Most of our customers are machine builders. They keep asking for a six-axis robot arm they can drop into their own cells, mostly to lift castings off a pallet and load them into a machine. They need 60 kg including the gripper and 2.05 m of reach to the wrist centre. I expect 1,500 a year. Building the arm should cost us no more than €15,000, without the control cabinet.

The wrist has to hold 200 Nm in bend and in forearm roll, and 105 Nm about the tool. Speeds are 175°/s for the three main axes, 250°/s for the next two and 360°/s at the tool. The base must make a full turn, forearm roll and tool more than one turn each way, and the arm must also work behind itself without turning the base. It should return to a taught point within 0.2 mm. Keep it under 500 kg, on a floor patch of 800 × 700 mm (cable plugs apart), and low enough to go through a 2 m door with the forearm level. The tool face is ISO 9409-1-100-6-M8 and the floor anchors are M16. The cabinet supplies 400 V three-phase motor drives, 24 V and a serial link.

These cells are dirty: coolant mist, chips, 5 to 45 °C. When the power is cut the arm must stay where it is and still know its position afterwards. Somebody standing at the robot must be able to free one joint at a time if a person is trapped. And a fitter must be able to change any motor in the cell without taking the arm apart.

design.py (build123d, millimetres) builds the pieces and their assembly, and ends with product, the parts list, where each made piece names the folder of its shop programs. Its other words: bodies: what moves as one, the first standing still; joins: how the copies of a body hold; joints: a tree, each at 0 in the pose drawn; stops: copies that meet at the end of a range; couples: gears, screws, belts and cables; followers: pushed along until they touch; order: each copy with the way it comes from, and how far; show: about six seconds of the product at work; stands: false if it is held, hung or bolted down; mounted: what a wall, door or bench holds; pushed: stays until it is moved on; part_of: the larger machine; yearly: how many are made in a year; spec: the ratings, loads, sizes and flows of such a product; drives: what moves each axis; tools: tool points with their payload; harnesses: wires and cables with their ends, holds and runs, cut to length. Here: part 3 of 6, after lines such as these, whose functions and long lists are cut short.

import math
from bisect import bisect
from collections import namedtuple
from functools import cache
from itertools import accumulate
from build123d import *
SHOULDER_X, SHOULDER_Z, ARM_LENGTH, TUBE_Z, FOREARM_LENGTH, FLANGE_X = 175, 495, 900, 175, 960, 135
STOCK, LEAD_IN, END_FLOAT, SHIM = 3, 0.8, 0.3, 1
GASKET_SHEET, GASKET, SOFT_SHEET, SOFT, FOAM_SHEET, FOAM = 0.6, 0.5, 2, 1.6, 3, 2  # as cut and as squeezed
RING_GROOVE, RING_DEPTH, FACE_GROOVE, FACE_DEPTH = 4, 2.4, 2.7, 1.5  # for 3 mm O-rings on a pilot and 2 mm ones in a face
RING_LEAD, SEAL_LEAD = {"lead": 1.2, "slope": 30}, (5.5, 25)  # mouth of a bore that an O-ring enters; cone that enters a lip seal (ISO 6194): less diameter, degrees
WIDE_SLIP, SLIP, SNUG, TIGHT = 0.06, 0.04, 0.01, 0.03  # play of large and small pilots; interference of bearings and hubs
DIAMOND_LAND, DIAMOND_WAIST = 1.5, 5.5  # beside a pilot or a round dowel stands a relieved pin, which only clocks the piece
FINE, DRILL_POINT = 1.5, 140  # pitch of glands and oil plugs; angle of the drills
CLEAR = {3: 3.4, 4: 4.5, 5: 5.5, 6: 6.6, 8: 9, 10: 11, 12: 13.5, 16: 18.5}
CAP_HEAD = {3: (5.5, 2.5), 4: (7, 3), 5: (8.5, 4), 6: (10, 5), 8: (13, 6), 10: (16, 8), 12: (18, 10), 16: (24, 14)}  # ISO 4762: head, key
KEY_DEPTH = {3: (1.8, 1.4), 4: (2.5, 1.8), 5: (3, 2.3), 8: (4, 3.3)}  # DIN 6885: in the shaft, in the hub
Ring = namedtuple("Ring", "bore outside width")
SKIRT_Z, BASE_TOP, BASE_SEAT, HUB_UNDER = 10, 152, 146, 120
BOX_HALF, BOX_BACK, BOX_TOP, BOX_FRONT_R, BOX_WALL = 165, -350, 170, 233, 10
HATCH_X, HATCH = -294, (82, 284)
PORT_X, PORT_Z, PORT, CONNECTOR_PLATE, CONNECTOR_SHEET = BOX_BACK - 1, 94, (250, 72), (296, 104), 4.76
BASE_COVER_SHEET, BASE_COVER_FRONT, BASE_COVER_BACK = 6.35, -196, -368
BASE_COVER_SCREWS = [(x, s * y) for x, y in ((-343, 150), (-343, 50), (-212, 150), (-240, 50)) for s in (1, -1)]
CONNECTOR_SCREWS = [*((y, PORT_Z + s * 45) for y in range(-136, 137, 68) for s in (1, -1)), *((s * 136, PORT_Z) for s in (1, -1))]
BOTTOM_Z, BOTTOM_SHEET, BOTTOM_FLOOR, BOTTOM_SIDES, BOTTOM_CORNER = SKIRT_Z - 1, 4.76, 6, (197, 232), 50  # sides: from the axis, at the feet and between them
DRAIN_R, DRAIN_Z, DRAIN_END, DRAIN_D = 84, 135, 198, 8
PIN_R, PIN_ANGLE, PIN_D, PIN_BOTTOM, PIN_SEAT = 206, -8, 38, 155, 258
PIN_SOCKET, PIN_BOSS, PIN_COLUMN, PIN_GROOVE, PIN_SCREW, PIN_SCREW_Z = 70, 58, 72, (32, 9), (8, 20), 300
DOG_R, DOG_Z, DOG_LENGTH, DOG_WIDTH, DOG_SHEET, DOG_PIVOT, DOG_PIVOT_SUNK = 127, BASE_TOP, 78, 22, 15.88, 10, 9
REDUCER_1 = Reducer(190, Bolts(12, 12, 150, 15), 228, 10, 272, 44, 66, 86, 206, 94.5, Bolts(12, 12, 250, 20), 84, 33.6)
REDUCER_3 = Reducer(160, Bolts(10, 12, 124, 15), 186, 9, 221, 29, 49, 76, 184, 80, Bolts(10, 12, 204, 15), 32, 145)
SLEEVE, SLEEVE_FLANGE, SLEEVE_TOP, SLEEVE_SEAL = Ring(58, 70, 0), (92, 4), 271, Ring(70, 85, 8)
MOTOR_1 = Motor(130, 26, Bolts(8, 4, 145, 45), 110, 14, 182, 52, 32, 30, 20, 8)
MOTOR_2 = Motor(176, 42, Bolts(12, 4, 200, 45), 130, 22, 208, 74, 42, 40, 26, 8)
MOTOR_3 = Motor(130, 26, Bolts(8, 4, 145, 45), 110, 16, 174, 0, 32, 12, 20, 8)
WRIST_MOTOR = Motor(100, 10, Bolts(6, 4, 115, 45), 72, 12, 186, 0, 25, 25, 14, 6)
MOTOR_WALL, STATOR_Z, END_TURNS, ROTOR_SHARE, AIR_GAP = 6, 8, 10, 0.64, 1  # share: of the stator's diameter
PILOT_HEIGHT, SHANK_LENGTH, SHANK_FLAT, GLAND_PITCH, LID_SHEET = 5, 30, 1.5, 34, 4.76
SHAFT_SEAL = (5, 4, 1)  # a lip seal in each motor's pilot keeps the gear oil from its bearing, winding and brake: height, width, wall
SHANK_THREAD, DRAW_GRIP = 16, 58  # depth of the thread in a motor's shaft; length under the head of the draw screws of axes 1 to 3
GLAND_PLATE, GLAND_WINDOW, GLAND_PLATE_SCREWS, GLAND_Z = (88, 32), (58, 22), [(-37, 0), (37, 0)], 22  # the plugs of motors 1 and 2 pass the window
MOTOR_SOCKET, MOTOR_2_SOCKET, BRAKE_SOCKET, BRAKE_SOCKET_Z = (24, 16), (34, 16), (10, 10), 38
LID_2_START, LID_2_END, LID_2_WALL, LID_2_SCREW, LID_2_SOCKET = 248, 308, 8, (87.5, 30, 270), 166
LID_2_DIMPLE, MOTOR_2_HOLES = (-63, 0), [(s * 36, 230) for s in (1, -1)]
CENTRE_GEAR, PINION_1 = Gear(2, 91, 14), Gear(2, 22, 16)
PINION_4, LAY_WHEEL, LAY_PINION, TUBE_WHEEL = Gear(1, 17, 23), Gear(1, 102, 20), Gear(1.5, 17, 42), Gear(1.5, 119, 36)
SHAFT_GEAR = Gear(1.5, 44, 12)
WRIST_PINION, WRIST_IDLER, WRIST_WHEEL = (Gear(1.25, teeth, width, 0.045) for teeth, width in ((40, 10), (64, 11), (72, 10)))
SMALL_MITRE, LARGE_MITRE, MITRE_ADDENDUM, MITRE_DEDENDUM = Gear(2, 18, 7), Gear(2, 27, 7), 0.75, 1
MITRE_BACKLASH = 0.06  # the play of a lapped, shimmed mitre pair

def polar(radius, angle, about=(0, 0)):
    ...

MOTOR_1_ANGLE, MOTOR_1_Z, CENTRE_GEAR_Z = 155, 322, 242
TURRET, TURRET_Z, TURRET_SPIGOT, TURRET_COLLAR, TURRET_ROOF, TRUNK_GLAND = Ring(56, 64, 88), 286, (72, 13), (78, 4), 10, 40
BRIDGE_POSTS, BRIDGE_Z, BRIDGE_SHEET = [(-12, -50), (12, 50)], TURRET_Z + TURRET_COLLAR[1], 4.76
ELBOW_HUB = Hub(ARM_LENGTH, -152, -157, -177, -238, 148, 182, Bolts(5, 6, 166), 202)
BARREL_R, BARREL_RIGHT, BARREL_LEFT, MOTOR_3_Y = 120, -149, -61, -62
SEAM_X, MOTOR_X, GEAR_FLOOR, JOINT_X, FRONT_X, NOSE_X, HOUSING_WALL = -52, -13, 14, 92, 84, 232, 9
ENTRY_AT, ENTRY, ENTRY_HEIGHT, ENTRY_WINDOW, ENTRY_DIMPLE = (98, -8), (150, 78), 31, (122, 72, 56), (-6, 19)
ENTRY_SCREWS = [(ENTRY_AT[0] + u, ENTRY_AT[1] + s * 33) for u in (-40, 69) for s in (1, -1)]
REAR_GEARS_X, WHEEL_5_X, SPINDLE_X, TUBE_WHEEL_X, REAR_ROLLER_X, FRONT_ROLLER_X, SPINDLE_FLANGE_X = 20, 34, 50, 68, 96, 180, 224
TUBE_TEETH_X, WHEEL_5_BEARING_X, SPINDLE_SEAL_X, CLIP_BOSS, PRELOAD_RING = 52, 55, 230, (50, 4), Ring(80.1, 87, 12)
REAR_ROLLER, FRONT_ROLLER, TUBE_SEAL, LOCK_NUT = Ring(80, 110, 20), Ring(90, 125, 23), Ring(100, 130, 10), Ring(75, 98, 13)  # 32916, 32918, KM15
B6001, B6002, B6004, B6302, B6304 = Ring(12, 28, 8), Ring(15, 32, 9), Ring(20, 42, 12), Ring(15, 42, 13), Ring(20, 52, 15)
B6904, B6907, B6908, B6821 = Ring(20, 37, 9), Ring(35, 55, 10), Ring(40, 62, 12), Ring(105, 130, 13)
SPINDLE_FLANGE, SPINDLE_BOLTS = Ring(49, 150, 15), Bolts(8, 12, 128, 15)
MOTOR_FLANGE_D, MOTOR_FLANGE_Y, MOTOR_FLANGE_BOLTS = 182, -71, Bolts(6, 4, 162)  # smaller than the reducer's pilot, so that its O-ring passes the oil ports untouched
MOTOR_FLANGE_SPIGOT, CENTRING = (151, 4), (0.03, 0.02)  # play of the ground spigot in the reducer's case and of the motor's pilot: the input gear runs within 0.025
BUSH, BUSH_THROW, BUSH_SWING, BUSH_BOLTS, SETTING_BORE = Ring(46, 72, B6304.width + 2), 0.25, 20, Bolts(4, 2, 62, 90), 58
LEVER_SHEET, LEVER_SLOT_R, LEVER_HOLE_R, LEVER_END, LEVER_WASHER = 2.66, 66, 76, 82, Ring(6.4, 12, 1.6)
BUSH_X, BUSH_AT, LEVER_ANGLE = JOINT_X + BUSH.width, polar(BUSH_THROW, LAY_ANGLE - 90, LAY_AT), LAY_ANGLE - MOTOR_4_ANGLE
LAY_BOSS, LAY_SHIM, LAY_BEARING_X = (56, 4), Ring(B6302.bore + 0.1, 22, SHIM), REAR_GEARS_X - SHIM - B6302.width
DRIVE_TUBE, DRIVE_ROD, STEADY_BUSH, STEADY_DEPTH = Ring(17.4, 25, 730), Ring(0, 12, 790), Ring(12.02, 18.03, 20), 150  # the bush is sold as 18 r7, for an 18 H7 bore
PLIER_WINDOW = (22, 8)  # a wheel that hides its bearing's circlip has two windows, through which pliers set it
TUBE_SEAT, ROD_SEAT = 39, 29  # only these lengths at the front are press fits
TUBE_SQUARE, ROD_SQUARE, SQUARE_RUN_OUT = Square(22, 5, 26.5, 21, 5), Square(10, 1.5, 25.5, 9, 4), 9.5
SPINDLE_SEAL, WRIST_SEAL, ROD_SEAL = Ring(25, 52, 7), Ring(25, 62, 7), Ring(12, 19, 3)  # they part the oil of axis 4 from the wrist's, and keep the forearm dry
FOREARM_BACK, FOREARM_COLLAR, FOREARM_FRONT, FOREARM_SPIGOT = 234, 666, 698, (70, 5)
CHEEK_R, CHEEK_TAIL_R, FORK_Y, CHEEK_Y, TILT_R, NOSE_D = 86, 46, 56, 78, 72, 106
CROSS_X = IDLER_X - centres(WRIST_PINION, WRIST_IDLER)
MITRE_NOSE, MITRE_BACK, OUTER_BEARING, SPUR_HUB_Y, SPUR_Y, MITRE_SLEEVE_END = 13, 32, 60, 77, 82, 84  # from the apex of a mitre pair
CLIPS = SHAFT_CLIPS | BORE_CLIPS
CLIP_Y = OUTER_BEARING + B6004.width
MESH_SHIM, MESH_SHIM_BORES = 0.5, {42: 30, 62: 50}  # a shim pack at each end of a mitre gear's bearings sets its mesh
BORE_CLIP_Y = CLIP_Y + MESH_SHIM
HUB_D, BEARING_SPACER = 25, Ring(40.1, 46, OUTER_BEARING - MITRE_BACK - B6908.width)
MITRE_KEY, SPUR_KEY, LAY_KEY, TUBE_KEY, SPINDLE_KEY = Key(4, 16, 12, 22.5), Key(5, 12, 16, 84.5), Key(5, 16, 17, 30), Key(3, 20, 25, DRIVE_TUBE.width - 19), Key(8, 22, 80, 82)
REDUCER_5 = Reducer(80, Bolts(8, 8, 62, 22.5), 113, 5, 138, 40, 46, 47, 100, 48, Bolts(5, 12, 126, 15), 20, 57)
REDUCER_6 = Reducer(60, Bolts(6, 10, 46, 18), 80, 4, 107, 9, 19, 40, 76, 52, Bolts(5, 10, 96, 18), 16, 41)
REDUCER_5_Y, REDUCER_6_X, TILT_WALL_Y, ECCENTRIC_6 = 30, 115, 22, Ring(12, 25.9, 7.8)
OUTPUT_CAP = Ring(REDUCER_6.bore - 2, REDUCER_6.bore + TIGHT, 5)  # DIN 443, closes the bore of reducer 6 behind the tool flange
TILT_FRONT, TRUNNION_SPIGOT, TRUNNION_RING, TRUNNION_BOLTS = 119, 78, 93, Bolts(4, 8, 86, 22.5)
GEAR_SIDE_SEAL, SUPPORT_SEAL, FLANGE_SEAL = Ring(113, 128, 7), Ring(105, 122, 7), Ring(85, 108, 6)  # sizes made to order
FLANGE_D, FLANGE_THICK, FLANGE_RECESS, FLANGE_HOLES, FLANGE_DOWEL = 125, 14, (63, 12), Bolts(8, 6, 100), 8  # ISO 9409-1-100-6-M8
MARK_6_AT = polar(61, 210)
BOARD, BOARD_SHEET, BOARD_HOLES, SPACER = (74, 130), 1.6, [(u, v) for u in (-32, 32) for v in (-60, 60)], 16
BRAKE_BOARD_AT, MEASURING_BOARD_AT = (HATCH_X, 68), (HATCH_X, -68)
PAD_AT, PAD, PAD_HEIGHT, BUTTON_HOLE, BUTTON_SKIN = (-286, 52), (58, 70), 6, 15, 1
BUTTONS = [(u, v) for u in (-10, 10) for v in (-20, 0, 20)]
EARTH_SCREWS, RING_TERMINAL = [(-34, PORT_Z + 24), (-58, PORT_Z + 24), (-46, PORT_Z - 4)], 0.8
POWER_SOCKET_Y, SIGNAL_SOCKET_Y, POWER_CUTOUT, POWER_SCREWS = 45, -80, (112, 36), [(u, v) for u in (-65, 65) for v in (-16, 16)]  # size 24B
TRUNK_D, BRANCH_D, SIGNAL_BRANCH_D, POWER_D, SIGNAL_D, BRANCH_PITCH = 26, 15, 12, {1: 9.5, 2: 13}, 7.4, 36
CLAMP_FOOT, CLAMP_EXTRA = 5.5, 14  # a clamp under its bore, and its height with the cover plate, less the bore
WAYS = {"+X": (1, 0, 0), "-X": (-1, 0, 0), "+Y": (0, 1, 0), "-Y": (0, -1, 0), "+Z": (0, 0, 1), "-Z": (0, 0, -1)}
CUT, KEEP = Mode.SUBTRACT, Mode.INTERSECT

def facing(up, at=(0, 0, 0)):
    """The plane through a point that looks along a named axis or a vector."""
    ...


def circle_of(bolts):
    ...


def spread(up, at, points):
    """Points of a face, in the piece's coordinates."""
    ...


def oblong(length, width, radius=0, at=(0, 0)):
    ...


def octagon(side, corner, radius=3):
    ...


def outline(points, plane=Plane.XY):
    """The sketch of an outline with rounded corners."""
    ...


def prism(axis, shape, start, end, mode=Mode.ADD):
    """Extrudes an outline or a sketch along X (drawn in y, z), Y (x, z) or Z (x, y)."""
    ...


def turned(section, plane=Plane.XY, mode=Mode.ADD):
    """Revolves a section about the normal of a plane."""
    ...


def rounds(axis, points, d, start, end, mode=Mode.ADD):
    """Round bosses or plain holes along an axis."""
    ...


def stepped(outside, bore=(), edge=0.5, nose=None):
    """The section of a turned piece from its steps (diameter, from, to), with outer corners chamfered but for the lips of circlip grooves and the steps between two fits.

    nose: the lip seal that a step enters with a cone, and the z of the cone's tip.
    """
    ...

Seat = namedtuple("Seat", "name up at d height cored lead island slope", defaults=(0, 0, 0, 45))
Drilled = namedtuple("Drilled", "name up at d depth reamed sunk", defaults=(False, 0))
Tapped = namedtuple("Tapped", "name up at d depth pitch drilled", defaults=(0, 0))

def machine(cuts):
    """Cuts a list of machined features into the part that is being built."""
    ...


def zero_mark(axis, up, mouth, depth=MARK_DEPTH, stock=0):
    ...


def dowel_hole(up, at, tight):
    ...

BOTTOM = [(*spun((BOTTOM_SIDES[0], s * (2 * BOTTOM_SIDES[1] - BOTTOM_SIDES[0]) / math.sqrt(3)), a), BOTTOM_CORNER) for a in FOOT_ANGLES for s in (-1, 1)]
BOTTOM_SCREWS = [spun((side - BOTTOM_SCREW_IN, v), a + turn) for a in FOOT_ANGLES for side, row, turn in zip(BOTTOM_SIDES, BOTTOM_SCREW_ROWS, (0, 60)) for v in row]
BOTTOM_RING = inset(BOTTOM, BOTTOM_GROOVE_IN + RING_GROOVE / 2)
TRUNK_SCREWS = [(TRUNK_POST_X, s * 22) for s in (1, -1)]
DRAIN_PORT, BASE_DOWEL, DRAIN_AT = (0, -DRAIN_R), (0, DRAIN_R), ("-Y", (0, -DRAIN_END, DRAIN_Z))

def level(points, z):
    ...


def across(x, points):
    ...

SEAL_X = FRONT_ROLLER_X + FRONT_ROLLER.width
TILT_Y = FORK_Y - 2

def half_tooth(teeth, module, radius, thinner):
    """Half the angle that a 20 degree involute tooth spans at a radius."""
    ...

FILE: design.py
def spur_sketch(gear):
    m, r = gear.module, gear.module * gear.teeth / 2
    root, tip = r - 1.25 * m, r + m
    start = max(r * math.cos(math.radians(20)), r - m)
    flank = [(q, half_tooth(gear.teeth, m, q, gear.thinning)) for q in (start, 0.55 * start + 0.45 * tip, tip)]
    heel, step, edges = flank[0][1] + math.degrees(0.14 * m / root), 360 / gear.teeth, []
    for a in (k * step for k in range(gear.teeth)):
        rising, falling = [polar(q, a - h) for q, h in flank], [polar(q, a + h) for q, h in flank[::-1]]
        edges += [Edge.make_line(polar(root, a - heel), rising[0]), Edge.make_three_point_arc(*rising), Edge.make_line(rising[2], falling[0]),
                  Edge.make_three_point_arc(*falling), Edge.make_line(falling[2], polar(root, a + heel)), Edge.make_line(polar(root, a + heel), polar(root, a + step - heel))]
    return Face(Wire(edges))


def gear_band(gear, z):
    """The step of a turned blank that becomes the teeth."""
    return gear.module * (gear.teeth + 2), z, z + gear.width


def hobbed(gear, z):
    """Cuts the gaps between the teeth."""
    with BuildSketch() as gaps:
        Circle(gear_band(gear, z)[0] / 2 + 1)
        add(spur_sketch(gear), mode=CUT)
    prism("Z", gaps.sketch, z, z + gear.width, CUT)

# ======== Bought units

def shank_socket(motor, start):
    """The bore with a flat that takes a pinion's shank, and the thread for its draw screw."""
    with BuildSketch() as bore:
        Circle(motor.bore / 2)
        with Locations((motor.bore - SHANK_FLAT + SNUG, 0)):
            Rectangle(motor.bore, motor.bore, mode=CUT)
    prism("Z", bore.sketch, start, start + SHANK_LENGTH, CUT)
    rounds("Z", [(0, 0)], motor.screw, start, start + SHANK_LENGTH + SHANK_THREAD, CUT)


def motor_stack(motor):
    """Outside diameter, start and end of the parts in a motor's case."""
    tail, d = motor.length, motor.side - 2 * MOTOR_WALL
    return {"front bearing": (2 * motor.shaft, 0, 14), "stator": (d, STATOR_Z, tail - 70), "brake": (d - 12, tail - 67, tail - 41),
            "rear bearing": (2 * motor.shaft, tail - 40, tail - 26), "resolver": (motor.shaft + 20, tail - 25, tail - 13),
            "seal": (motor.shaft + 2 * SHAFT_SEAL[0], -PILOT_HEIGHT, SHAFT_SEAL[1] - PILOT_HEIGHT)}


def motor_core(motor):
    """Diameter of the rotor, and start and end of the laminations."""
    d, start, end = motor_stack(motor)["stator"]
    return 2 * round(ROTOR_SHARE * d / 2), start + END_TURNS, end - END_TURNS


def gland_face(motor):
    return facing("+X", (motor.side / 2, 0, motor.length + GLAND_Z))


def socket_spots(motor):
    """Mouths of the power and the signal socket, in a terminal box also of the brake's, and the way that they look."""
    if motor.box:
        return [(-34, s * GLAND_PITCH / 2, motor.length + z) for s, z in ((1, GLAND_Z), (-1, GLAND_Z), (0, BRAKE_SOCKET_Z))], (1, 0, 0)
    if motor == MOTOR_3:
        return [(motor.side / 2 + 10, s * 16, motor.length - 70) for s in (1, -1)], (1, 0, 0)
    return [(0, s * 18, motor.length + 10) for s in (1, -1)], (0, 0, 1)


LID_1_SCREWS = [(u, v) for u in (-38, 38) for v in (-59, 59)]
LID_2_SCREWS = [((s, 0, 0), (s * LID_2_SCREW[0], v * LID_2_SCREW[1], LID_2_SCREW[2])) for s in (1, -1) for v in (1, -1)]


def terminal_room(motor):
    return octagon(motor.side - 2 * motor.flange + 6, 26)


def lid_socket(play):
    """The outline in which the lid of motor 2 fits over the terminal box."""
    return octagon(LID_2_SOCKET - play, 44, 10)


def motor_outline(motor):
    """The fluted section of a motor's body, which leaves a way to each flange screw."""
    with BuildSketch() as body:
        add(outline(octagon(motor.side, motor.corner)))
        with Locations(*circle_of(motor.bolts)):
            Circle(CAP_HEAD[motor.bolts.size][0] / 2 + 4, mode=CUT)
    return body.sketch


@cache
def make_motor_case(motor):
    stack, half, tail = motor_stack(motor), motor.side / 2, motor.length
    mouths, way = socket_spots(motor)
    with BuildPart() as case:
        prism("Z", octagon(motor.side, min(motor.corner, 14)), 0, motor.flange)
        rounds("Z", [(0, 0)], motor.pilot, -PILOT_HEIGHT, 0)
        prism("Z", motor_outline(motor), motor.flange, LID_2_START if motor == MOTOR_2 else tail)
        with BuildSketch() as grooves:
            with PolarLocations(half, 4), GridLocations(0, 0.44 * motor.side, 1, 2):
                Rectangle(4, 4)
        prism("Z", grooves.sketch, motor.flange + 8, tail - 6, CUT)
        if motor == MOTOR_1:
            prism("Z", oblong(motor.side, motor.side, 9), tail, tail + motor.box)
            rounds("Z", circle_of(motor.bolts), 21, tail, tail + motor.box, CUT)
            rounds("Z", LID_1_SCREWS, 4, tail + motor.box - 12, tail + motor.box, CUT)
        if motor == MOTOR_2:
            prism("Z", lid_socket(0.2), LID_2_START, tail + motor.box)
            machine([Drilled("lid", up, [at], 5, 17.5) for up, at in LID_2_SCREWS])
            machine([Drilled("side holes", up, across(s * half, MOTOR_2_HOLES), 5, 8) for up, s in (("+X", 1), ("-X", -1))])
        if motor.box:
            prism("Z", terminal_room(motor), tail, tail + motor.box, CUT)
            extrude(outline(oblong(*GLAND_WINDOW, 5), gland_face(motor)), motor.flange, dir=WAYS["-X"], mode=CUT)
            machine([Drilled("gland plate", "+X", spread("+X", gland_face(motor).origin, GLAND_PLATE_SCREWS), 4, 9)])
        for at, size in zip(mouths, (MOTOR_2_SOCKET if motor == MOTOR_2 else MOTOR_SOCKET, MOTOR_SOCKET, BRAKE_SOCKET)):
            extrude(outline(oblong(*size), facing(way, at)), 36 if motor.box else 10, dir=-Vector(way))
        if motor.box:
            prism("Z", oblong(motor.side, motor.side), -PILOT_HEIGHT, tail + motor.box, KEEP)
        machine([Seat("O-ring groove", "-Z", [(0, 0, FACE_DEPTH)], motor.pilot + 9, FACE_DEPTH, island=motor.pilot + 9 - 2 * FACE_GROOVE)])
        if motor == MOTOR_3:
            rounds("Z", [(0, 0)], 6, tail - 11.5, tail, CUT)
        rounds("Z", circle_of(motor.bolts), CLEAR[motor.bolts.size], 0, motor.flange, CUT)
        rounds("Z", [(0, 0)], motor.shaft + 1, -PILOT_HEIGHT, tail - 12.5, CUT)
        (d, start, end), boss_r, boss_end = stack.pop("stator"), motor_core(motor)[0] / 2, stack["front bearing"][2]
        turned([(0, boss_end), (boss_r, boss_end), (boss_r, start), (d / 2, start), (d / 2, end), (0, end)], mode=CUT)
        rounds("Z", [(0, 0)], stack["brake"][0], end, stack["brake"][1], CUT)
        for d, start, end in stack.values():
            rounds("Z", [(0, 0)], d, start, end, CUT)
    return case.part


@cache
def make_rotor(motor):
    stack, (d, start, end) = motor_stack(motor), motor_core(motor)
    front, rear = stack["front bearing"][2], stack["brake"][1]
    with BuildPart() as rotor:
        turned(stepped([(motor.shaft, -motor.nose, front), (motor.shaft + 8, front, start), (d, start, end), (motor.shaft + 8, end, rear), (motor.shaft, rear, stack["resolver"][2])]))
        shank_socket(motor, -motor.nose)
    return rotor.part


@cache
def make_stator(motor):
    (d, front, rear), (rotor_d, start, end) = motor_stack(motor)["stator"], motor_core(motor)
    with BuildPart() as stator:
        turned(stepped([(d - 8, front, start), (d, start, end), (d - 8, end, rear)], [(rotor_d + 2 * AIR_GAP, front, rear)], 1.5))
    return stator.part


@cache
def make_motor_ring(motor, part):
    """A brake, resolver or bearing on the motor's shaft."""
    d, start, end = motor_stack(motor)[part]
    return make_ring(Ring(motor.shaft + 0.1, d, end - start))


@cache
def make_shaft_seal(motor):
    d, start, end = motor_stack(motor)["seal"]
    return make_lip_seal(Ring(motor.shaft, d, end - start), SHAFT_SEAL[2])


def ring_z(reducer):
    """The O-ring lies on the pilot, which is on the output side of the flange only at axis 5."""
    return reducer.flange_z - 7 if reducer == REDUCER_5 else reducer.seat_z + 8


@cache
def make_reducer_case(reducer, tapped=None):
    r, waist = reducer, round(0.75 * reducer.output_d)
    with BuildPart() as case:
        turned(stepped([(r.case_d, r.case_z, r.flange_z), (r.flange_d, r.flange_z, r.seat_z), (r.case_d, r.seat_z, r.pilot_z), (r.rear_d, r.pilot_z, r.length)],
                       [(r.output_d + 0.2, r.case_z, 0.45 * r.length + 0.1), (waist + 0.2, 0.45 * r.length + 0.1, 0.75 * r.length - 0.1), (r.output_d - 9.8, 0.75 * r.length - 0.1, r.length)], 0.4,
                       (GEAR_SIDE_SEAL, r.case_z) if r == REDUCER_5 else None))
        rounds("Z", circle_of(r.case_bolts), CLEAR[r.case_bolts.size], r.flange_z, r.seat_z, CUT)
        machine([Seat("O-ring groove", "+Z", [(0, 0, ring_z(r) - RING_GROOVE / 2)], r.case_d, RING_GROOVE, island=r.case_d - 2 * RING_DEPTH)])
        if tapped:
            rounds("Z", circle_of(tapped), tapped.size, r.length - 14, r.length, CUT)
            d, deep = MOTOR_FLANGE_SPIGOT[0], MOTOR_FLANGE_SPIGOT[1] + 1
            machine([Seat("register of the motor flange", "+Z", [(0, 0, r.length - deep)], d, deep, lead=0.5)])
    return case.part


def output_thread(reducer):
    return 2 * reducer.output_bolts.size + 2


@cache
def make_reducer_output(reducer):
    r, waist = reducer, round(0.75 * reducer.output_d)
    with BuildPart() as output:
        turned(stepped([(r.output_d, 0, 0.45 * r.length), (waist, 0.45 * r.length, 0.75 * r.length), (r.output_d - 10, 0.75 * r.length, r.length - 6)]))
        rounds("Z", [(0, 0)], r.bore, 0 if r in (REDUCER_5, REDUCER_6) else 0.3 * r.length, r.length, CUT)  # in the wrist, an anvil backs the input shaft through it
        rounds("Z", [(0, 0)], r.bore + 10, 0.55 * r.length - 0.1, 0.7 * r.length + 0.1, CUT)
        rounds("Z", circle_of(r.output_bolts), r.output_bolts.size, 0, output_thread(r), CUT)
        if r == REDUCER_1:
            machine([Seat("bore for the cable sleeve", "-Z", [(0, 0, r.length)], SLEEVE.outside + 0.2, r.length, **RING_LEAD)])
            rounds("Z", [DRAIN_PORT], DRAIN_D, 0, 0.45 * r.length, CUT)
            rounds("Y", [(0, r.case_z + DRAIN_D)], DRAIN_D - 1, -r.output_d / 2, -DRAIN_R, CUT)
            machine([dowel_hole("-Z", [(*BASE_DOWEL, 0)], False)])
    return output.part


def input_steps(reducer):
    r = reducer
    return [(r.bore - 0.1, 0.3 * r.length + 1, 0.55 * r.length), (r.bore + 9.9, 0.55 * r.length, 0.7 * r.length)]


@cache
def make_centre_gear():
    z = CENTRE_GEAR_Z - BASE_SEAT
    steps = [*input_steps(REDUCER_1), (REDUCER_1.bore - 0.1, 0.7 * REDUCER_1.length, z), gear_band(CENTRE_GEAR, z)]
    with BuildPart() as gear:
        turned(stepped(steps, [(SLEEVE.outside + 3, steps[0][1], steps[-1][2])]))
        hobbed(CENTRE_GEAR, z)
    return gear.part


@cache
def make_input_gear(reducer, motor, motor_z):
    """The input gear that comes loose with a reducer: it is screwed to the motor's shaft, slides into mesh with the motor, and ends just past the planet gears."""
    nose, start = motor_z - motor.nose, input_steps(reducer)[1][1] - 1
    end = nose + SHANK_LENGTH
    with BuildPart() as gear:
        turned(stepped([(reducer.bore - 0.5, start, nose - END_FLOAT), (motor.bore - SNUG, nose - END_FLOAT, end)],
                       [(CAP_HEAD[motor.screw][0] + 2, start, end - DRAW_GRIP), (CLEAR[motor.screw], end - DRAW_GRIP, end)]))
        prism("Z", oblong(motor.bore, motor.bore, at=(motor.bore - SHANK_FLAT, 0)), nose, end, CUT)
    return gear.part


def key_seat(key, mode=CUT):
    depth = KEY_DEPTH[key.width][0]
    with BuildSketch() as slot:
        with Locations((0, key.z)):
            SlotOverall(key.length, key.width, 90)
    prism("X", slot.sketch, key.shaft / 2 - depth, key.shaft / 2 - depth + min(key.width, 7), mode)


@cache
def make_input_shaft(reducer, shoulder, end, key):
    journal, eccentric = input_steps(reducer)
    if reducer == REDUCER_6:
        eccentric = (ECCENTRIC_6.bore - 0.1, *eccentric[1:])
    with BuildPart() as shaft:
        turned(stepped([journal, eccentric, (journal[0], eccentric[2], shoulder), (key.shaft + 0.02, shoulder, end)]))
        key_seat(key)
    return shaft.part


# ======== Standard parts

@cache
def make_key(key):
    with BuildPart() as part:
        key_seat(key, Mode.ADD)
    return part.part


@cache
def make_ring(ring):
    with BuildPart() as part:
        turned(stepped([(ring.outside, 0, ring.width)], [(ring.bore, 0, ring.width)], 0.3))
    return part.part


@cache
def make_mesh_shim(outside):
    with BuildPart() as shim:
        rounds("Z", [(0, 0)], outside - 0.1, 0, MESH_SHIM)
        rounds("Z", [(0, 0)], MESH_SHIM_BORES[outside], 0, MESH_SHIM, CUT)
    return shim.part


def race_d(bearing):
    return round(bearing.bore + 0.32 * (bearing.outside - bearing.bore), 1)


@cache
def make_inner_ring(bearing):
    d, w = race_d(bearing), bearing.width
    with BuildPart() as ring:
        turned(stepped([(d, 0, 0.3 * w), (d - 1.6, 0.3 * w, 0.7 * w), (d, 0.7 * w, w)], [(bearing.bore, 0, w)], 0.2))
    return ring.part


@cache
def make_outer_ring(bearing):
    d, w = race_d(bearing) + 0.1, bearing.width
    with BuildPart() as ring:
        turned(stepped([(bearing.outside, 0, w)], [(d + 2, 0, 0.3 * w + 0.05), (d - 1.6, 0.3 * w + 0.05, 0.7 * w - 0.05), (d + 2, 0.7 * w - 0.05, w)], 0.3))
    return ring.part


@cache
def make_lip_seal(seal, wall=2):
    r, outer, w = seal.bore / 2, seal.outside / 2, seal.width
    with BuildPart() as part:
        turned([(r + wall / 2, 0), (outer, 0), (outer, w), (outer - wall, w), (outer - wall, wall), (r + 1.5 * wall, wall), (r + wall, w - wall / 2), (r, w - wall / 2), (r, w - 1.5 * wall)])
    return part.part


@cache
def make_o_ring(bore, cord):
    with BuildPart() as ring:
        Torus((bore + cord) / 2, cord / 2)
    return ring.part


@cache
def make_bottom_o_ring():
    """An O-ring as it lies in the groove of the base's rim."""
    path = outline(BOTTOM_RING).outer_wire()
    with BuildPart() as ring:
        with BuildSketch(Plane(path @ 0, (0, 0, 1), path % 0)):
            Circle(1.5)
        sweep(path=path)
    return ring.part


@cache
def make_circlip(size):
    groove, edge, width, _ = CLIPS[size]
    with BuildPart() as clip:
        with BuildSketch():
            Circle(max(groove, edge) / 2)
            Circle(min(groove, edge) / 2, mode=CUT)
            with Locations((groove / 2, 0)):
                Rectangle(16, groove / 6, mode=CUT)
        extrude(amount=width)
    return clip.part


@cache
def make_lock_nut():
    with BuildPart() as nut:
        turned(stepped([(LOCK_NUT.outside, 0, LOCK_NUT.width)], [(LOCK_NUT.bore, 0, LOCK_NUT.width)], 1))
        with PolarLocations(LOCK_NUT.outside / 2, 4):
            Box(7, 8, 2 * LOCK_NUT.width, mode=CUT)
    return nut.part


def hexagon(across_flats, start, end, mode=Mode.ADD):
    with BuildSketch() as flats:
        RegularPolygon(across_flats / 2, 6, major_radius=False)
    prism("Z", flats.sketch, start, end, mode)


@cache
def make_screw(size, length, standard="ISO4762"):
    r, rim, (head, key) = size / 2, min(0.95 * size, 7), CAP_HEAD[size]
    tip = [(0, -length), (r - 0.5, -length), (r, 0.5 - length)]
    with BuildPart() as screw:
        if standard == "ISO4762":
            turned([*tip, (r, 0), (head / 2, 0), (head / 2, 0.9 * size), (0.45 * head, size), (0, size)])
            hexagon(key, 0.45 * size, size, CUT)
        elif standard == "ISO7380":
            turned([*tip, (r, 0), (rim, 0), (rim, 0.08 * size), (0.8 * size, 0.3 * size), (0.4 * size, 0.55 * size), (0, 0.55 * size)])
            hexagon(0.6 * size, 0.2 * size, size, CUT)
        else:
            turned([*tip, (r, -0.62 * size), (1.12 * size, 0), (0, 0)])
            hexagon(key - 1, -0.45 * size, 0, CUT)
    return screw.part


@cache
def make_set_screw(size, length):
    with BuildPart() as screw:
        turned(stepped([(size, -length, 0)]))
        hexagon(size / 2, -5, 0, CUT)
    return screw.part


@cache
def make_dowel(d, length):
    with BuildPart() as dowel:
        turned(stepped([(d, 0, length)], edge=0.8))
    return dowel.part


@cache
def make_diamond_pin(d, length):
    """A dowel whose free half is relieved along x, so that it bears on two narrow lands."""
    with BuildPart() as pin:
        turned(stepped([(d, 0, length / 2), (d - SLIP / 2, length / 2, length)], edge=0.8))
        for s in (1, -1):
            prism("Z", [(s * DIAMOND_LAND / 2, d / 2), (s * DIAMOND_WAIST / 2, 0), (s * DIAMOND_LAND / 2, -d / 2), (s * d, -d / 2), (s * d, d / 2)], length / 2, length, CUT)
    return pin.part


@cache
def make_output_cap():
    bore, d, height = OUTPUT_CAP
    with BuildPart() as cap:
        turned([(0, 0), (d / 2, 0, 1.5), (d / 2, height), (bore / 2, height), (bore / 2, (d - bore) / 2, 0.5), (0, (d - bore) / 2)])
    return cap.part


@cache
def make_oil_plug():
    with BuildPart() as plug:  # DIN 908 M12 x 1.5
        turned(stepped([(12, -10, 0), (17, 0, 3)]))
        hexagon(6, -4, 3, CUT)
    return plug.part


@cache
def make_gland(thread, bore, length=6):
    with BuildPart() as gland:
        turned([(0, -length), (thread / 2, -length), (thread / 2, 6), (thread / 2 + 2, 6), (thread / 2 + 2, 15), (bore / 2 + 2, 20), (0, 20)])
        hexagon(thread + 4, 0, 4)
        rounds("Z", [(0, 0)], bore, -length, 20, CUT)
    return gland.part


@cache
def make_shoulder_screw():
    with BuildPart() as screw:  # ISO 7379 10 x 25
        turned(stepped([(8, -13, 0), (DOG_PIVOT, 0, 25), (16, 25, 32)], edge=0.3))
        hexagon(5, 27, 32, CUT)
    return screw.part


@cache
def make_standoff():
    with BuildPart() as standoff:
        rounds("Z", [(0, 0)], 4.2, 0, SPACER)
        rounds("Z", [(0, 0)], 3, 0, SPACER, CUT)
    return standoff.part


@cache
def make_clamp(bore, twin):
    """A split block clamp with its cover plate: two cables and one screw, or one cable between two screws. The cables lie along x."""
    height = bore + CLAMP_EXTRA
    with BuildPart() as clamp:
        prism("Z", oblong(24, 62, 3), 0, height)
        for y, d in ((-BRANCH_PITCH / 2, SIGNAL_BRANCH_D), (BRANCH_PITCH / 2, bore)) if twin else ((0, bore),):
            rounds("X", [(y, CLAMP_FOOT + bore / 2)], d, -12, 12, CUT)
        rounds("Z", [(0, 0)] if twin else [(0, y) for _, y in TRUNK_SCREWS], CLEAR[6], 0, height, CUT)
    return clamp.part


@cache
def make_tie_mount():
    """Two bridges for cable ties, on one screw. The cables lie along x."""
    with BuildPart() as mount:
        prism("Z", oblong(24, 62, 3), 0, CLAMP_FOOT)
        for y in (-BRANCH_PITCH / 2, BRANCH_PITCH / 2):
            prism("Z", oblong(6, 16, at=(0, y)), 0, CLAMP_FOOT, CUT)
            prism("Z", oblong(6, 10, at=(0, y)), 2.5, CLAMP_FOOT)
        rounds("Z", [(0, 0)], CLEAR[6], 0, CLAMP_FOOT, CUT)
    return mount.part


@cache
def make_power_socket():
    """Bulkhead housing 24B with 32 contacts in its insert; the plug of the cabinet's cable comes from +z."""
    with BuildPart() as socket:
        prism("Z", oblong(140, 44, 5), 0, 4)
        prism("Z", oblong(118, 42, 5), 4, 22)
        prism("Z", oblong(POWER_CUTOUT[0] - 4, POWER_CUTOUT[1] - 2, 4), -14, 0)
        prism("Z", oblong(110, 35, 3), 8, 22, CUT)
        rounds("Z", POWER_PINS, 2.5, 8, 18)
        rounds("Z", POWER_SCREWS, CLEAR[4], 0, 4, CUT)
    return socket.part


POWER_PINS = [(12 * (k % 8) - 42, 8 * (k // 8) - 12) for k in range(32)]
SIGNAL_SCREWS = [(u, v) for u in (-10, 10) for v in (-10, 10)]


@cache
def make_signal_socket():
    with BuildPart() as socket:  # M23 flange socket
        prism("Z", oblong(26, 26, 2), 0, 3)
        turned(stepped([(19.6, -12, 0), (21, 0, 12), (23, 12, 22)]))
        rounds("Z", [(0, 0)], 19, 10, 22, CUT)
        rounds("Z", SIGNAL_SCREWS, CLEAR[3], 0, 3, CUT)
    return socket.part


# ======== Turned pieces and gears

# outside, bore: steps along z; teeth: a spur gear and its z; keys: seats in a shaft; keyway: the key in a hub; mitre: the gear whose apex is the origin
# square: the drive at the start of a shaft; socket: the square hole that takes it; nose: a lip seal and the z of the cone that enters it; hides: the circlip behind a wheel
Turned = namedtuple("Turned", "outside bore teeth keys keyway flat mitre cuts edge square socket nose hides", defaults=((), None, (), None, None, None, (), 0.5, None, None, None, None))


def mitre_cones(gear):
    """Half angles of the root, base and tip cone, the z of the toe, and the z of the back."""
    r = gear.module * gear.teeth / 2
    distance = r * math.sqrt(2)
    root, tip = (45 + math.degrees(math.atan(h * gear.module / distance)) for h in (-MITRE_DEDENDUM, MITRE_ADDENDUM))
    base = math.degrees(math.asin(math.cos(math.radians(20)) / math.sqrt(2)))
    return root, base, tip, round((r - 1) * (1 - gear.width / distance), 1), r + 2


def mitre_band(gear):
    return round(gear.module * (gear.teeth + math.sqrt(2) * MITRE_ADDENDUM)), *mitre_cones(gear)[3:]


def mitre_gap(gear, z):
    """The gap between two spherical involute teeth, as a plane across the axis cuts it."""
    root, base, tip = (math.radians(a) for a in mitre_cones(gear)[:3])

    def involute(cone):
        return math.acos(min(1, math.cos(cone) / math.cos(base))) / math.sin(base) - math.acos(min(1, math.tan(base) / math.tan(cone)))

    def side(s):
        half = math.pi / 2 / gear.teeth + MITRE_BACKLASH / (gear.module * gear.teeth) / 2 - involute(math.pi / 4)
        cones = (root, base + 0.004, math.pi / 4, tip + 0.01)
        return [(*polar(z * math.tan(c), 180 / gear.teeth + s * math.degrees(half + involute(c) - 0.004 * (c == root))), z) for c in cones]

    left, right = side(1), side(-1)
    return Face(Wire([Edge.make_line(right[0], right[1]), Edge.make_three_point_arc(*right[1:]), Edge.make_line(right[3], left[3]),
                      Edge.make_three_point_arc(*left[:0:-1]), Edge.make_line(left[1], left[0]), Edge.make_line(left[0], right[0])]))


def blank_section(piece):
    """The section that the lathe leaves."""
    section = stepped(piece.outside, piece.bore, piece.edge, piece.nose)
    if piece.mitre:
        (d, toe, _), slope = piece.outside[0], math.tan(math.radians(mitre_cones(piece.mitre)[2]))
        section[:2] = [(toe * slope, toe), (d / 2, d / 2 / slope)]
    if piece.square:
        section[:2] = [(piece.square.tip / 2, 0), (piece.outside[0][0] / 2, piece.square.cone)]
    return section


def plier_windows(clip):
    return [(0, s * (clip.groove + clip.edge) / 4) for s in (1, -1)]


def make_turned(piece):
    start, end = piece.outside[0][1], piece.outside[-1][2]
    with BuildPart() as part:
        turned(blank_section(piece))
        if piece.teeth:
            hobbed(*piece.teeth)
        if piece.mitre:
            gap = loft([mitre_gap(piece.mitre, z) for z in (start - 1, piece.outside[0][2] + 0.3)], ruled=True, mode=Mode.PRIVATE)
            with PolarLocations(0, piece.mitre.teeth):
                add(gap, mode=CUT)
        for key in piece.keys:
            key_seat(key)
        if piece.keyway:
            reach = piece.keyway.shaft / 2 + KEY_DEPTH[piece.keyway.width][1]
            prism("Z", oblong(reach, piece.keyway.width, at=(reach / 2, 0)), start, end, CUT)
        if piece.flat:
            prism("Z", oblong(piece.flat, piece.flat, at=(piece.flat - SHANK_FLAT, 0)), end - SHANK_LENGTH, end, CUT)
        if piece.square:
            half, length = piece.square.across / 2, piece.square.length + SQUARE_RUN_OUT
            for axis, s in (("X", 1), ("X", -1), ("Y", 1), ("Y", -1)):
                prism(axis, [(s * half, -1), (s * half, length, SQUARE_RUN_OUT), (s * length, length), (s * length, -1)], -length, length, CUT)
        if piece.socket:
            prism("Z", oblong(piece.socket.across + WIDE_SLIP, piece.socket.across + WIDE_SLIP, piece.socket.corner), start, end, CUT)
        if piece.hides:
            with BuildSketch() as windows:
                with Locations(*plier_windows(piece.hides)):
                    SlotOverall(*PLIER_WINDOW)
            prism("Z", windows.sketch, start, end, CUT)
        machine(piece.cuts)
    return part.part


def pinion(gear, motor, z, grip=None):
    """A pinion whose shank slides into the motor's shaft; a flat drives it, and a screw through its middle draws it home."""
    shoulder, end = -motor.nose - END_FLOAT, SHANK_LENGTH - motor.nose
    neck = [(motor.shaft - 2, z + gear.width, shoulder)] if gear.module * gear.teeth > motor.shaft else []
    seat = end - grip if grip else z
    counterbore = [Seat("counterbore", "-Z", [(0, 0, seat)], CAP_HEAD[motor.screw][0] + 2, seat - z)] if grip else []
    return Turned([gear_band(gear, z), *neck, (motor.bore - SNUG, shoulder if neck else z + gear.width, end)], teeth=(gear, z), flat=motor.bore,
                  cuts=[*counterbore, Drilled("draw screw", "-Z", [(0, 0, seat)], CLEAR[motor.screw], end - seat + 0.5)])


def steady_seats(up, z):
    """From each end the drive tube is drilled free up to a steady bush, and reamed where that sits."""
    d = round(STEADY_BUSH.outside)
    return [Drilled("way to the bush", up, [(0, 0, z)], d + 0.5, STEADY_DEPTH - STEADY_BUSH.width), Drilled("bush seat", up, [(0, 0, z)], d, STEADY_DEPTH + 1, reamed=True)]


def wrist_spur(gear):
    return Turned([(HUB_D, SPUR_HUB_Y, SPUR_Y), gear_band(gear, SPUR_Y)], [(SPUR_KEY.shaft, SPUR_HUB_Y, SPUR_END)], (gear, SPUR_Y), keyway=SPUR_KEY)


def clipped_seat(size, start, end, over=SNUG, at=CLIP_Y):
    """A bearing seat that ends in a circlip groove."""
    clip = CLIPS[size]
    return [(size + over, start, at), (clip.groove, at, at + clip.slot), (size + over, at + clip.slot, end)]


def clipped_bore(bearing, start, at):
    """A bearing's bore that starts with a circlip groove, right before the bearing."""
    clip, d = CLIPS[bearing.outside], bearing.outside - SNUG
    return [(d, start, at - clip.slot), (clip.groove, at - clip.slot, at), (d, at, at + bearing.width)]


def ringed(d, start, z, end):
    """A pilot with the groove of an O-ring at z."""
    return [(d, start, z - RING_GROOVE / 2), (d - 2 * RING_DEPTH, z - RING_GROOVE / 2, z + RING_GROOVE / 2), (d, z + RING_GROOVE / 2, end)]


SLEEVE_RING_Z, FLANGE_RING_Z, FLANGE_SCREW_Z, TURRET_RING_Z, OIL_RING_D = 16, 10.5, 7, -8, MOTOR_FLANGE_D - 4
SPUR_END, INNER_BEARING_END = SPUR_Y + WRIST_WHEEL.width, MITRE_BACK + B6004.width
WHEEL_5_SQUARE_END, WHEEL_5_CLIP_X, IDLER_CLIP_Y = WHEEL_5_X + TUBE_SQUARE.length - 0.5, WHEEL_5_BEARING_X + B6907.width, SPUR_Y + B6002.width
REAR_BEARINGS_X, REAR_GEARS_END, WHEEL_5_END, LAY_HUB_END = GEAR_FLOOR - B6904.width, REAR_GEARS_X + SHAFT_GEAR.width, WHEEL_5_CLIP_X + 5, REAR_GEARS_X + LAY_WHEEL.width
SPINDLE_END, IDLER_Y, SLEEVE_Z = SPINDLE_FLANGE_X + SPINDLE_FLANGE.width, SPUR_Y - 0.5, BASE_SEAT - SLEEVE_FLANGE[1]
ROD_X, MOTOR_FLANGE_THICK = FOREARM_LENGTH + CROSS_X - MITRE_NOSE - DRIVE_ROD.width, MOTOR_3_Y - ELBOW_HUB.seat - REDUCER_3.length
TRUNNION_END, RECESS_X = CHEEK_Y + 2, FLANGE_X - FLANGE_RECESS[1]
PRELOAD_X, SPINDLE_SEAL_END, ROD_SEAL_DEPTH = REAR_ROLLER_X + REAR_ROLLER.width, SPINDLE_SEAL_X + SPINDLE_SEAL.width, ROD_SEAL.width + 1
WRIST_SEAL_X, ROD_SEAL_X, SUPPORT_SEAL_Y = FOREARM_FRONT + 8, WHEEL_5_X + DRIVE_TUBE.width - ROD_SEAL_DEPTH, FORK_Y + 1
# The lip seals that hold oil run on hardened tracks: their length, and their middles along each piece
TRACK_LENGTH = 10
SEAL_TRACKS = {"Spindle": [SEAL_X + TUBE_SEAL.width / 2], "Trunnion": [SUPPORT_SEAL_Y + SUPPORT_SEAL.width / 2], "Drive rod": [ROD_SEAL_X + ROD_SEAL.width / 2 - ROD_X],
               "Drive tube": [x + seal.width / 2 - WHEEL_5_X for x, seal in ((SPINDLE_SEAL_X, SPINDLE_SEAL), (WRIST_SEAL_X, WRIST_SEAL))]}
LARGE_HEAD = [mitre_band(LARGE_MITRE), (BEARING_SPACER.outside, mitre_band(LARGE_MITRE)[2], MITRE_BACK)]
WRIST_GRIP = SHANK_LENGTH - WRIST_MOTOR.nose + REAR_GEARS_END - MOTOR_X
PIN_GROOVE_START, PIN_GROOVE_END = (PIN_SEAT + PIN_SOCKET - PIN_SCREW_Z + s * PIN_GROOVE[1] / 2 for s in (-1, 1))

TURNED = {
    "Stop pin": Turned([(PIN_D - SLIP, 0, PIN_GROOVE_START), (PIN_GROOVE[0], PIN_GROOVE_START, PIN_GROOVE_END), (PIN_D - SLIP, PIN_GROOVE_END, PIN_SEAT + PIN_SOCKET - PIN_BOTTOM)], edge=1),
    "Cable sleeve": Turned([(SLEEVE_FLANGE[0], 0, SLEEVE_FLANGE[1]), *ringed(SLEEVE.outside, SLEEVE_FLANGE[1], SLEEVE_RING_Z, SLEEVE_TOP - SLEEVE_Z)], [(SLEEVE.bore, 0, SLEEVE_TOP - SLEEVE_Z)],
                           nose=(SLEEVE_SEAL, SLEEVE_TOP - SLEEVE_Z)),
    "Cable turret": Turned([*ringed(TURRET_SPIGOT[0] - WIDE_SLIP, -TURRET_SPIGOT[1], TURRET_RING_Z, 0), (TURRET_COLLAR[0], 0, TURRET_COLLAR[1]), (TURRET.outside, TURRET_COLLAR[1], TURRET.width)],
                           [(TURRET.bore, -TURRET_SPIGOT[1], TURRET.width - TURRET_ROOF), (TRUNK_GLAND, TURRET.width - TURRET_ROOF, TURRET.width)]),
    "Motor flange": Turned([(MOTOR_FLANGE_SPIGOT[0] - CENTRING[0], -MOTOR_FLANGE_SPIGOT[1], 0), (OIL_RING_D, 0, 6), *ringed(MOTOR_FLANGE_D, 6, FLANGE_RING_Z, MOTOR_FLANGE_THICK)],
                           [(MOTOR_3.pilot + CENTRING[1], -MOTOR_FLANGE_SPIGOT[1], MOTOR_FLANGE_THICK)], cuts=[
        Seat("counterbores", "+Z", level(circle_of(MOTOR_FLANGE_BOLTS), FLANGE_SCREW_Z), 11, MOTOR_FLANGE_THICK - FLANGE_SCREW_Z),
        Drilled("screws", "+Z", level(circle_of(MOTOR_FLANGE_BOLTS), FLANGE_SCREW_Z), CLEAR[6], FLANGE_SCREW_Z + 1),
        Tapped("motor 3", "+Z", level(circle_of(MOTOR_3.bolts), MOTOR_FLANGE_THICK), 8, 10.9, drilled=12.8),
        *(Drilled("oil way", (*polar(1, a), 0), [(*polar(OIL_RING_D / 2, a), 3)], 4, 38) for a in (20, 110, 200, 290))]),
    "Pinion 1": pinion(PINION_1, MOTOR_1, CENTRE_GEAR_Z - 1 - MOTOR_1_Z, DRAW_GRIP),
    "Pinion 4": pinion(PINION_4, WRIST_MOTOR, MOTOR_X - LAY_HUB_END - 2),
    "Pinion 5": pinion(SHAFT_GEAR, WRIST_MOTOR, MOTOR_X - WHEEL_5_X - SHAFT_GEAR.width, WRIST_GRIP),
    "Pinion 6": pinion(SHAFT_GEAR, WRIST_MOTOR, MOTOR_X - REAR_GEARS_END),
    "Layshaft": Turned([(B6302.bore + SNUG, LAY_BEARING_X, REAR_GEARS_X), (LAY_KEY.shaft + TIGHT, REAR_GEARS_X, LAY_HUB_END), (21, LAY_HUB_END, TUBE_TEETH_X - 2), gear_band(LAY_PINION, TUBE_TEETH_X - 2),
                        (B6304.bore - SNUG, JOINT_X, JOINT_X + B6304.width)], teeth=(LAY_PINION, TUBE_TEETH_X - 2), keys=[LAY_KEY]),
    "Front eccentric bush": Turned([(BUSH.outside - SNUG, 0, BUSH.width)], [(BUSH.bore, 0, BUSH.width)], cuts=[
        Seat("eccentric bore", "+Z", [(0, -BUSH_THROW, BUSH.width - B6304.width)], B6304.outside - SNUG, B6304.width, cored=BUSH.bore - 8, lead=0.5),
        Tapped("lever", "+Z", level(circle_of(BUSH_BOLTS), BUSH.width), BUSH_BOLTS.size, 10)]),
    "Lay wheel": Turned([gear_band(LAY_WHEEL, REAR_GEARS_X)], [(LAY_KEY.shaft, REAR_GEARS_X, LAY_HUB_END)], (LAY_WHEEL, REAR_GEARS_X), keyway=LAY_KEY),
    "Tube wheel": Turned([gear_band(TUBE_WHEEL, TUBE_TEETH_X), (90, TUBE_TEETH_X + TUBE_WHEEL.width, REAR_ROLLER_X)],
                         [(154, TUBE_TEETH_X, TUBE_WHEEL_X), (REAR_ROLLER.bore - 0.04, TUBE_WHEEL_X, REAR_ROLLER_X)], (TUBE_WHEEL, TUBE_TEETH_X), keyway=SPINDLE_KEY),
    # The ring is ground to the measured width of its bearing pair, and so sets their preload; the nut clamps wheel, cone and ring solid against the spindle's shoulder.
    "Preload ring": Turned([(PRELOAD_RING.outside, 0, PRELOAD_RING.width)], [(PRELOAD_RING.bore, 0, PRELOAD_RING.width)], edge=0.3),

    "Spindle": Turned([(LOCK_NUT.bore, SPINDLE_X, TUBE_WHEEL_X - 4), (72, TUBE_WHEEL_X - 4, TUBE_WHEEL_X + 1), (REAR_ROLLER.bore - 0.02, TUBE_WHEEL_X + 1, PRELOAD_X + PRELOAD_RING.width),
                       (PRELOAD_RING.outside, PRELOAD_X + PRELOAD_RING.width, FRONT_ROLLER_X - 2),
                       (FRONT_ROLLER.bore + 2 * SNUG, FRONT_ROLLER_X - 2, SEAL_X), (TUBE_SEAL.bore, SEAL_X, SPINDLE_FLANGE_X), (SPINDLE_FLANGE.outside - SLIP, SPINDLE_FLANGE_X, SPINDLE_END)],
                      [*clipped_bore(B6907, SPINDLE_X, WHEEL_5_BEARING_X), (SPINDLE_FLANGE.bore, WHEEL_5_CLIP_X, SPINDLE_SEAL_X), (SPINDLE_SEAL.outside, SPINDLE_SEAL_X, SPINDLE_END)], keys=[SPINDLE_KEY], edge=1,
                      cuts=[Drilled("forearm screws", "+Z", level(circle_of(SPINDLE_BOLTS), SPINDLE_END), CLEAR[8], SPINDLE_FLANGE.width + 1)]),
    "Wheel 5": Turned([gear_band(SHAFT_GEAR, WHEEL_5_X), (40, WHEEL_5_X + SHAFT_GEAR.width, WHEEL_5_BEARING_X), *clipped_seat(B6907.bore, WHEEL_5_BEARING_X, WHEEL_5_END, at=WHEEL_5_CLIP_X)],
                      [(TUBE_SQUARE.across - 0.2, WHEEL_5_X, WHEEL_5_SQUARE_END), (28, WHEEL_5_SQUARE_END, WHEEL_5_END)], (SHAFT_GEAR, WHEEL_5_X), socket=TUBE_SQUARE),
    "Wheel 6": Turned([(B6904.bore + SNUG, REAR_BEARINGS_X, GEAR_FLOOR), (HUB_D, GEAR_FLOOR, REAR_GEARS_X), gear_band(SHAFT_GEAR, REAR_GEARS_X)],
                      [(ROD_SQUARE.across - 0.2, REAR_BEARINGS_X, REAR_GEARS_END)], (SHAFT_GEAR, REAR_GEARS_X), socket=ROD_SQUARE, hides=CLIPS[B6904.outside]),
    "Drive tube": Turned([(DRIVE_TUBE.outside, 0, DRIVE_TUBE.width - TUBE_SEAT), (DRIVE_TUBE.outside + TIGHT, DRIVE_TUBE.width - TUBE_SEAT, DRIVE_TUBE.width)], [(DRIVE_TUBE.bore, 0, DRIVE_TUBE.width)],
                         keys=[TUBE_KEY], edge=0.3, square=TUBE_SQUARE,
                         cuts=[*steady_seats("-Z", 0), *steady_seats("+Z", DRIVE_TUBE.width), Drilled("seal seat", "+Z", [(0, 0, DRIVE_TUBE.width)], ROD_SEAL.outside, ROD_SEAL_DEPTH + 0.5, reamed=True)]),
    "Drive rod": Turned([(DRIVE_ROD.outside - TIGHT, 0, DRIVE_ROD.width - ROD_SEAT), (DRIVE_ROD.outside + SNUG, DRIVE_ROD.width - ROD_SEAT, DRIVE_ROD.width)],
                        keys=[MITRE_KEY._replace(z=DRIVE_ROD.width + MITRE_NOSE - MITRE_KEY.z)], edge=0.3, square=ROD_SQUARE),
    "Mitre gear": Turned([mitre_band(SMALL_MITRE), (HUB_D, mitre_band(SMALL_MITRE)[2], MITRE_BACK)], [(MITRE_KEY.shaft, mitre_band(SMALL_MITRE)[1], MITRE_BACK)], keyway=MITRE_KEY, mitre=SMALL_MITRE),
    "Mitre sleeve": Turned([*LARGE_HEAD, *clipped_seat(B6908.bore, MITRE_BACK, MITRE_SLEEVE_END)],
                           [(B6001.outside - SNUG, LARGE_HEAD[0][1], MITRE_BACK + SHIM + B6001.width), (DRIVE_TUBE.outside, MITRE_BACK + SHIM + B6001.width, MITRE_SLEEVE_END)], keyway=TUBE_KEY, mitre=LARGE_MITRE),
    "Mitre shaft": Turned([*LARGE_HEAD, *clipped_seat(B6908.bore, MITRE_BACK, SPUR_HUB_Y), (SPUR_KEY.shaft + TIGHT, SPUR_HUB_Y, SPUR_END)], keys=[SPUR_KEY], mitre=LARGE_MITRE),
    "Cross shaft": Turned([(MITRE_KEY.shaft + 0.02, MITRE_NOSE, MITRE_BACK), (B6004.bore + SNUG, MITRE_BACK, INNER_BEARING_END), (HUB_D, INNER_BEARING_END, OUTER_BEARING),
                           *clipped_seat(B6004.bore, OUTER_BEARING, SPUR_HUB_Y), (SPUR_KEY.shaft + TIGHT, SPUR_HUB_Y, SPUR_END)], keys=[MITRE_KEY, SPUR_KEY], edge=0.3),
    "Wrist pinion": wrist_spur(WRIST_PINION),
    "Wrist wheel": wrist_spur(WRIST_WHEEL)._replace(hides=CLIPS[B6004.outside]),
    "Idler": Turned([(39, CHEEK_Y + 1, IDLER_Y), gear_band(WRIST_IDLER, IDLER_Y)], [*clipped_bore(B6002, CHEEK_Y + 1, SPUR_Y), (28, IDLER_CLIP_Y, IDLER_Y + WRIST_IDLER.width)], (WRIST_IDLER, IDLER_Y)),
    "Idler pin": Turned([(12 + TIGHT + SNUG, CHEEK_Y - 14, CHEEK_Y), (19, CHEEK_Y, SPUR_Y), *clipped_seat(B6002.bore, SPUR_Y, IDLER_CLIP_Y + 3, at=IDLER_CLIP_Y)]),
    "Bearing spacer": Turned([(BEARING_SPACER.outside, 0, BEARING_SPACER.width)], [(BEARING_SPACER.bore, 0, BEARING_SPACER.width)]),
    "Trunnion": Turned([(TRUNNION_SPIGOT - SLIP, MITRE_BACK - 3, TILT_Y), (B6821.bore + SNUG, TILT_Y, CHEEK_Y), (112, CHEEK_Y, TRUNNION_END)],
                       [(B6004.outside - 3, MITRE_BACK - 3, MITRE_BACK - MESH_SHIM), *clipped_seat(B6004.outside, MITRE_BACK - MESH_SHIM, TRUNNION_END, 0, BORE_CLIP_Y)],
                       cuts=[Seat("counterbores", "+Z", level(circle_of(TRUNNION_BOLTS), TRUNNION_END - 6), 8, 6),
                             Drilled("screws", "+Z", level(circle_of(TRUNNION_BOLTS), TRUNNION_END - 6), CLEAR[TRUNNION_BOLTS.size], 20)], nose=(SUPPORT_SEAL, TILT_Y)),
    "Tool flange": Turned([(FLANGE_SEAL.bore, REDUCER_6_X - 3, FLANGE_X - FLANGE_THICK), (FLANGE_D, FLANGE_X - FLANGE_THICK, FLANGE_X)],
                          [(REDUCER_6.output_d + SLIP, REDUCER_6_X - 3, REDUCER_6_X), (12, REDUCER_6_X, RECESS_X), (FLANGE_RECESS[0], RECESS_X, FLANGE_X)], edge=LEAD_IN,
                          cuts=[Tapped("tool screws", "+Z", level(circle_of(FLANGE_HOLES), FLANGE_X), 8, FLANGE_THICK + 3),
                                Drilled("dowel hole", "+Z", [(0, FLANGE_HOLES.circle / 2, FLANGE_X)], FLANGE_DOWEL, FLANGE_THICK + 2, reamed=True),
                                Drilled("flange screws", "+Z", level(circle_of(REDUCER_6.output_bolts), RECESS_X), CLEAR[6], 9, sunk=13.44),
                                zero_mark(6, "-Z", (*MARK_6_AT, FLANGE_X - FLANGE_THICK))]),
}


@cache
def make_stop_pin():
    return make_turned(TURNED["Stop pin"])


@cache
def make_cable_sleeve():
    return make_turned(TURNED["Cable sleeve"])


@cache
def make_cable_turret():
    return make_turned(TURNED["Cable turret"])


@cache
def make_front_eccentric_bush():
    return make_turned(TURNED["Front eccentric bush"])


@cache
def make_preload_ring():
    return make_turned(TURNED["Preload ring"])


@cache
def make_motor_flange():
    return make_turned(TURNED["Motor flange"])


@cache
def make_pinion_1():
    return make_turned(TURNED["Pinion 1"])


@cache
def make_pinion_4():
    return make_turned(TURNED["Pinion 4"])


@cache
def make_pinion_5():
    return make_turned(TURNED["Pinion 5"])


@cache
def make_pinion_6():
    return make_turned(TURNED["Pinion 6"])


@cache
def make_layshaft():
    return make_turned(TURNED["Layshaft"])


@cache
def make_lay_wheel():
    return make_turned(TURNED["Lay wheel"])


@cache
def make_tube_wheel():
    return make_turned(TURNED["Tube wheel"])


@cache
def make_spindle():
    return make_turned(TURNED["Spindle"])


@cache
def make_wheel_5():
    return make_turned(TURNED["Wheel 5"])


@cache
def make_wheel_6():
    return make_turned(TURNED["Wheel 6"])


@cache
def make_drive_tube():
    return make_turned(TURNED["Drive tube"])


@cache
def make_drive_rod():
    return make_turned(TURNED["Drive rod"])


@cache
def make_mitre_gear():
    return make_turned(TURNED["Mitre gear"])


@cache
def make_mitre_sleeve():
    return make_turned(TURNED["Mitre sleeve"])


@cache
def make_mitre_shaft():
    return make_turned(TURNED["Mitre shaft"])


@cache
def make_cross_shaft():
    return make_turned(TURNED["Cross shaft"])


@cache
def make_wrist_pinion():
    return make_turned(TURNED["Wrist pinion"])


@cache
def make_wrist_wheel():
    return make_turned(TURNED["Wrist wheel"])


@cache
def make_idler():
    return make_turned(TURNED["Idler"])


@cache
def make_idler_pin():
    return make_turned(TURNED["Idler pin"])


@cache
def make_bearing_spacer():
    return make_turned(TURNED["Bearing spacer"])


@cache
def make_trunnion():
    return make_turned(TURNED["Trunnion"])


@cache
def make_tool_flange():
    return make_turned(TURNED["Tool flange"])


# ======== Flat pieces

def base_cover_sketch(back):
    with BuildSketch() as cover:
        add(outline([(back, -BOX_HALF, 14), (BASE_COVER_FRONT, -BOX_HALF, 6), (BASE_COVER_FRONT, BOX_HALF, 6), (back, BOX_HALF, 14)]))
        Circle(BOX_FRONT_R, mode=CUT)
    return cover.sketch


def lever_sketch():
    """A ring on the eccentric bush, and a fan that carries the slot."""
    half = BUSH_SWING + 8
    with BuildSketch() as lever:
        add(outline([(0, 0), *(polar(2 * LEVER_END, LEVER_ANGLE + a) for a in (-half, half))]))
        Circle(LEVER_END, mode=KEEP)
        Circle(BUSH.outside / 2 + 1)
        fillet(lever.vertices(), 4)
    return lever.sketch


def lever_slot():
    with BuildSketch() as slot:
        SlotArc(Edge.make_three_point_arc(*(polar(LEVER_SLOT_R, LEVER_ANGLE + a) for a in (-BUSH_SWING, 0, BUSH_SWING))), CLEAR[6])
    return slot.sketch


def shifted(points, at):
    return [(at[0] + u, at[1] + v) for u, v in points]


def twin(pitch=BRANCH_PITCH):
    return [(-pitch / 2, 0), (pitch / 2, 0)]


def gland_holes(points, size, thick):
    return [Tapped("glands", "+Z", level(points, thick), size, thick + 3, FINE)]


# shape: an outline, a sketch or a diameter; holes: (diameter, places); windows: outlines or sketches
Flat = namedtuple("Flat", "thick shape holes windows cuts", defaults=((), ()))
STANDOFFS = shifted(BOARD_HOLES, BRAKE_BOARD_AT) + shifted(BOARD_HOLES, MEASURING_BOARD_AT)
POWER_AT, SIGNAL_AT = (POWER_SOCKET_Y, PORT_Z), (SIGNAL_SOCKET_Y, PORT_Z)
ENTRY_HOLES = shifted(ENTRY_SCREWS, (-ENTRY_AT[0], -ENTRY_AT[1]))

FLAT = {
    "Base cover": Flat(BASE_COVER_SHEET, base_cover_sketch(BASE_COVER_BACK), [(CLEAR[5], BASE_COVER_SCREWS), (BUTTON_HOLE, shifted(BUTTONS, PAD_AT))], [],
                       [Drilled("standoffs", "+Z", level(STANDOFFS, BASE_COVER_SHEET), 4.2, 8)]),
    "Base gasket": Flat(GASKET_SHEET, base_cover_sketch(BOX_BACK), [(CLEAR[5], BASE_COVER_SCREWS)], [oblong(*HATCH, 8, (HATCH_X, 0))]),
    "Connector plate": Flat(CONNECTOR_SHEET, oblong(*CONNECTOR_PLATE, 6, (0, PORT_Z)), [(CLEAR[5], CONNECTOR_SCREWS), (20, [SIGNAL_AT])], [oblong(*POWER_CUTOUT, 3, POWER_AT)],
                            [Tapped("power socket", "+Z", level(shifted(POWER_SCREWS, POWER_AT), CONNECTOR_SHEET), 4, 7), Tapped("signal socket", "+Z", level(shifted(SIGNAL_SCREWS, SIGNAL_AT), CONNECTOR_SHEET), 3, 7),
                             Tapped("earth screws", "+Z", level(EARTH_SCREWS, CONNECTOR_SHEET), 4, 7)]),
    "Connector gasket": Flat(SOFT_SHEET, oblong(*CONNECTOR_PLATE, 6, (0, PORT_Z)), [(CLEAR[5], CONNECTOR_SCREWS)], [oblong(*PORT, 10, (0, PORT_Z))]),
    "Bottom plate": Flat(BOTTOM_SHEET, BOTTOM, [(CLEAR[5], BOTTOM_SCREWS)]),
    "Stop dog": Flat(DOG_SHEET, oblong(DOG_LENGTH + DOG_WIDTH, DOG_WIDTH, 10, (DOG_LENGTH / 2, 0)), [], cuts=[Drilled("pivot", "+Z", [(0, 0, DOG_SHEET)], DOG_PIVOT + 0.1, 18, reamed=True)]),
    "Cable bridge": Flat(BRIDGE_SHEET, [(-27, -58, 8), (2, -64, 8), (39, -26, 24), (39, 20, 24), (27, 58, 8), (-2, 64, 8), (-39, 26, 24), (-39, -20, 24)],  # it holds the turret down
                         [(CLEAR[6], BRIDGE_POSTS), (TURRET.outside + 2, [(0, 0)])]),
    "Motor 1 lid": Flat(LID_SHEET, oblong(MOTOR_1.side, MOTOR_1.side, 9), [(CLEAR[4], LID_1_SCREWS)]),
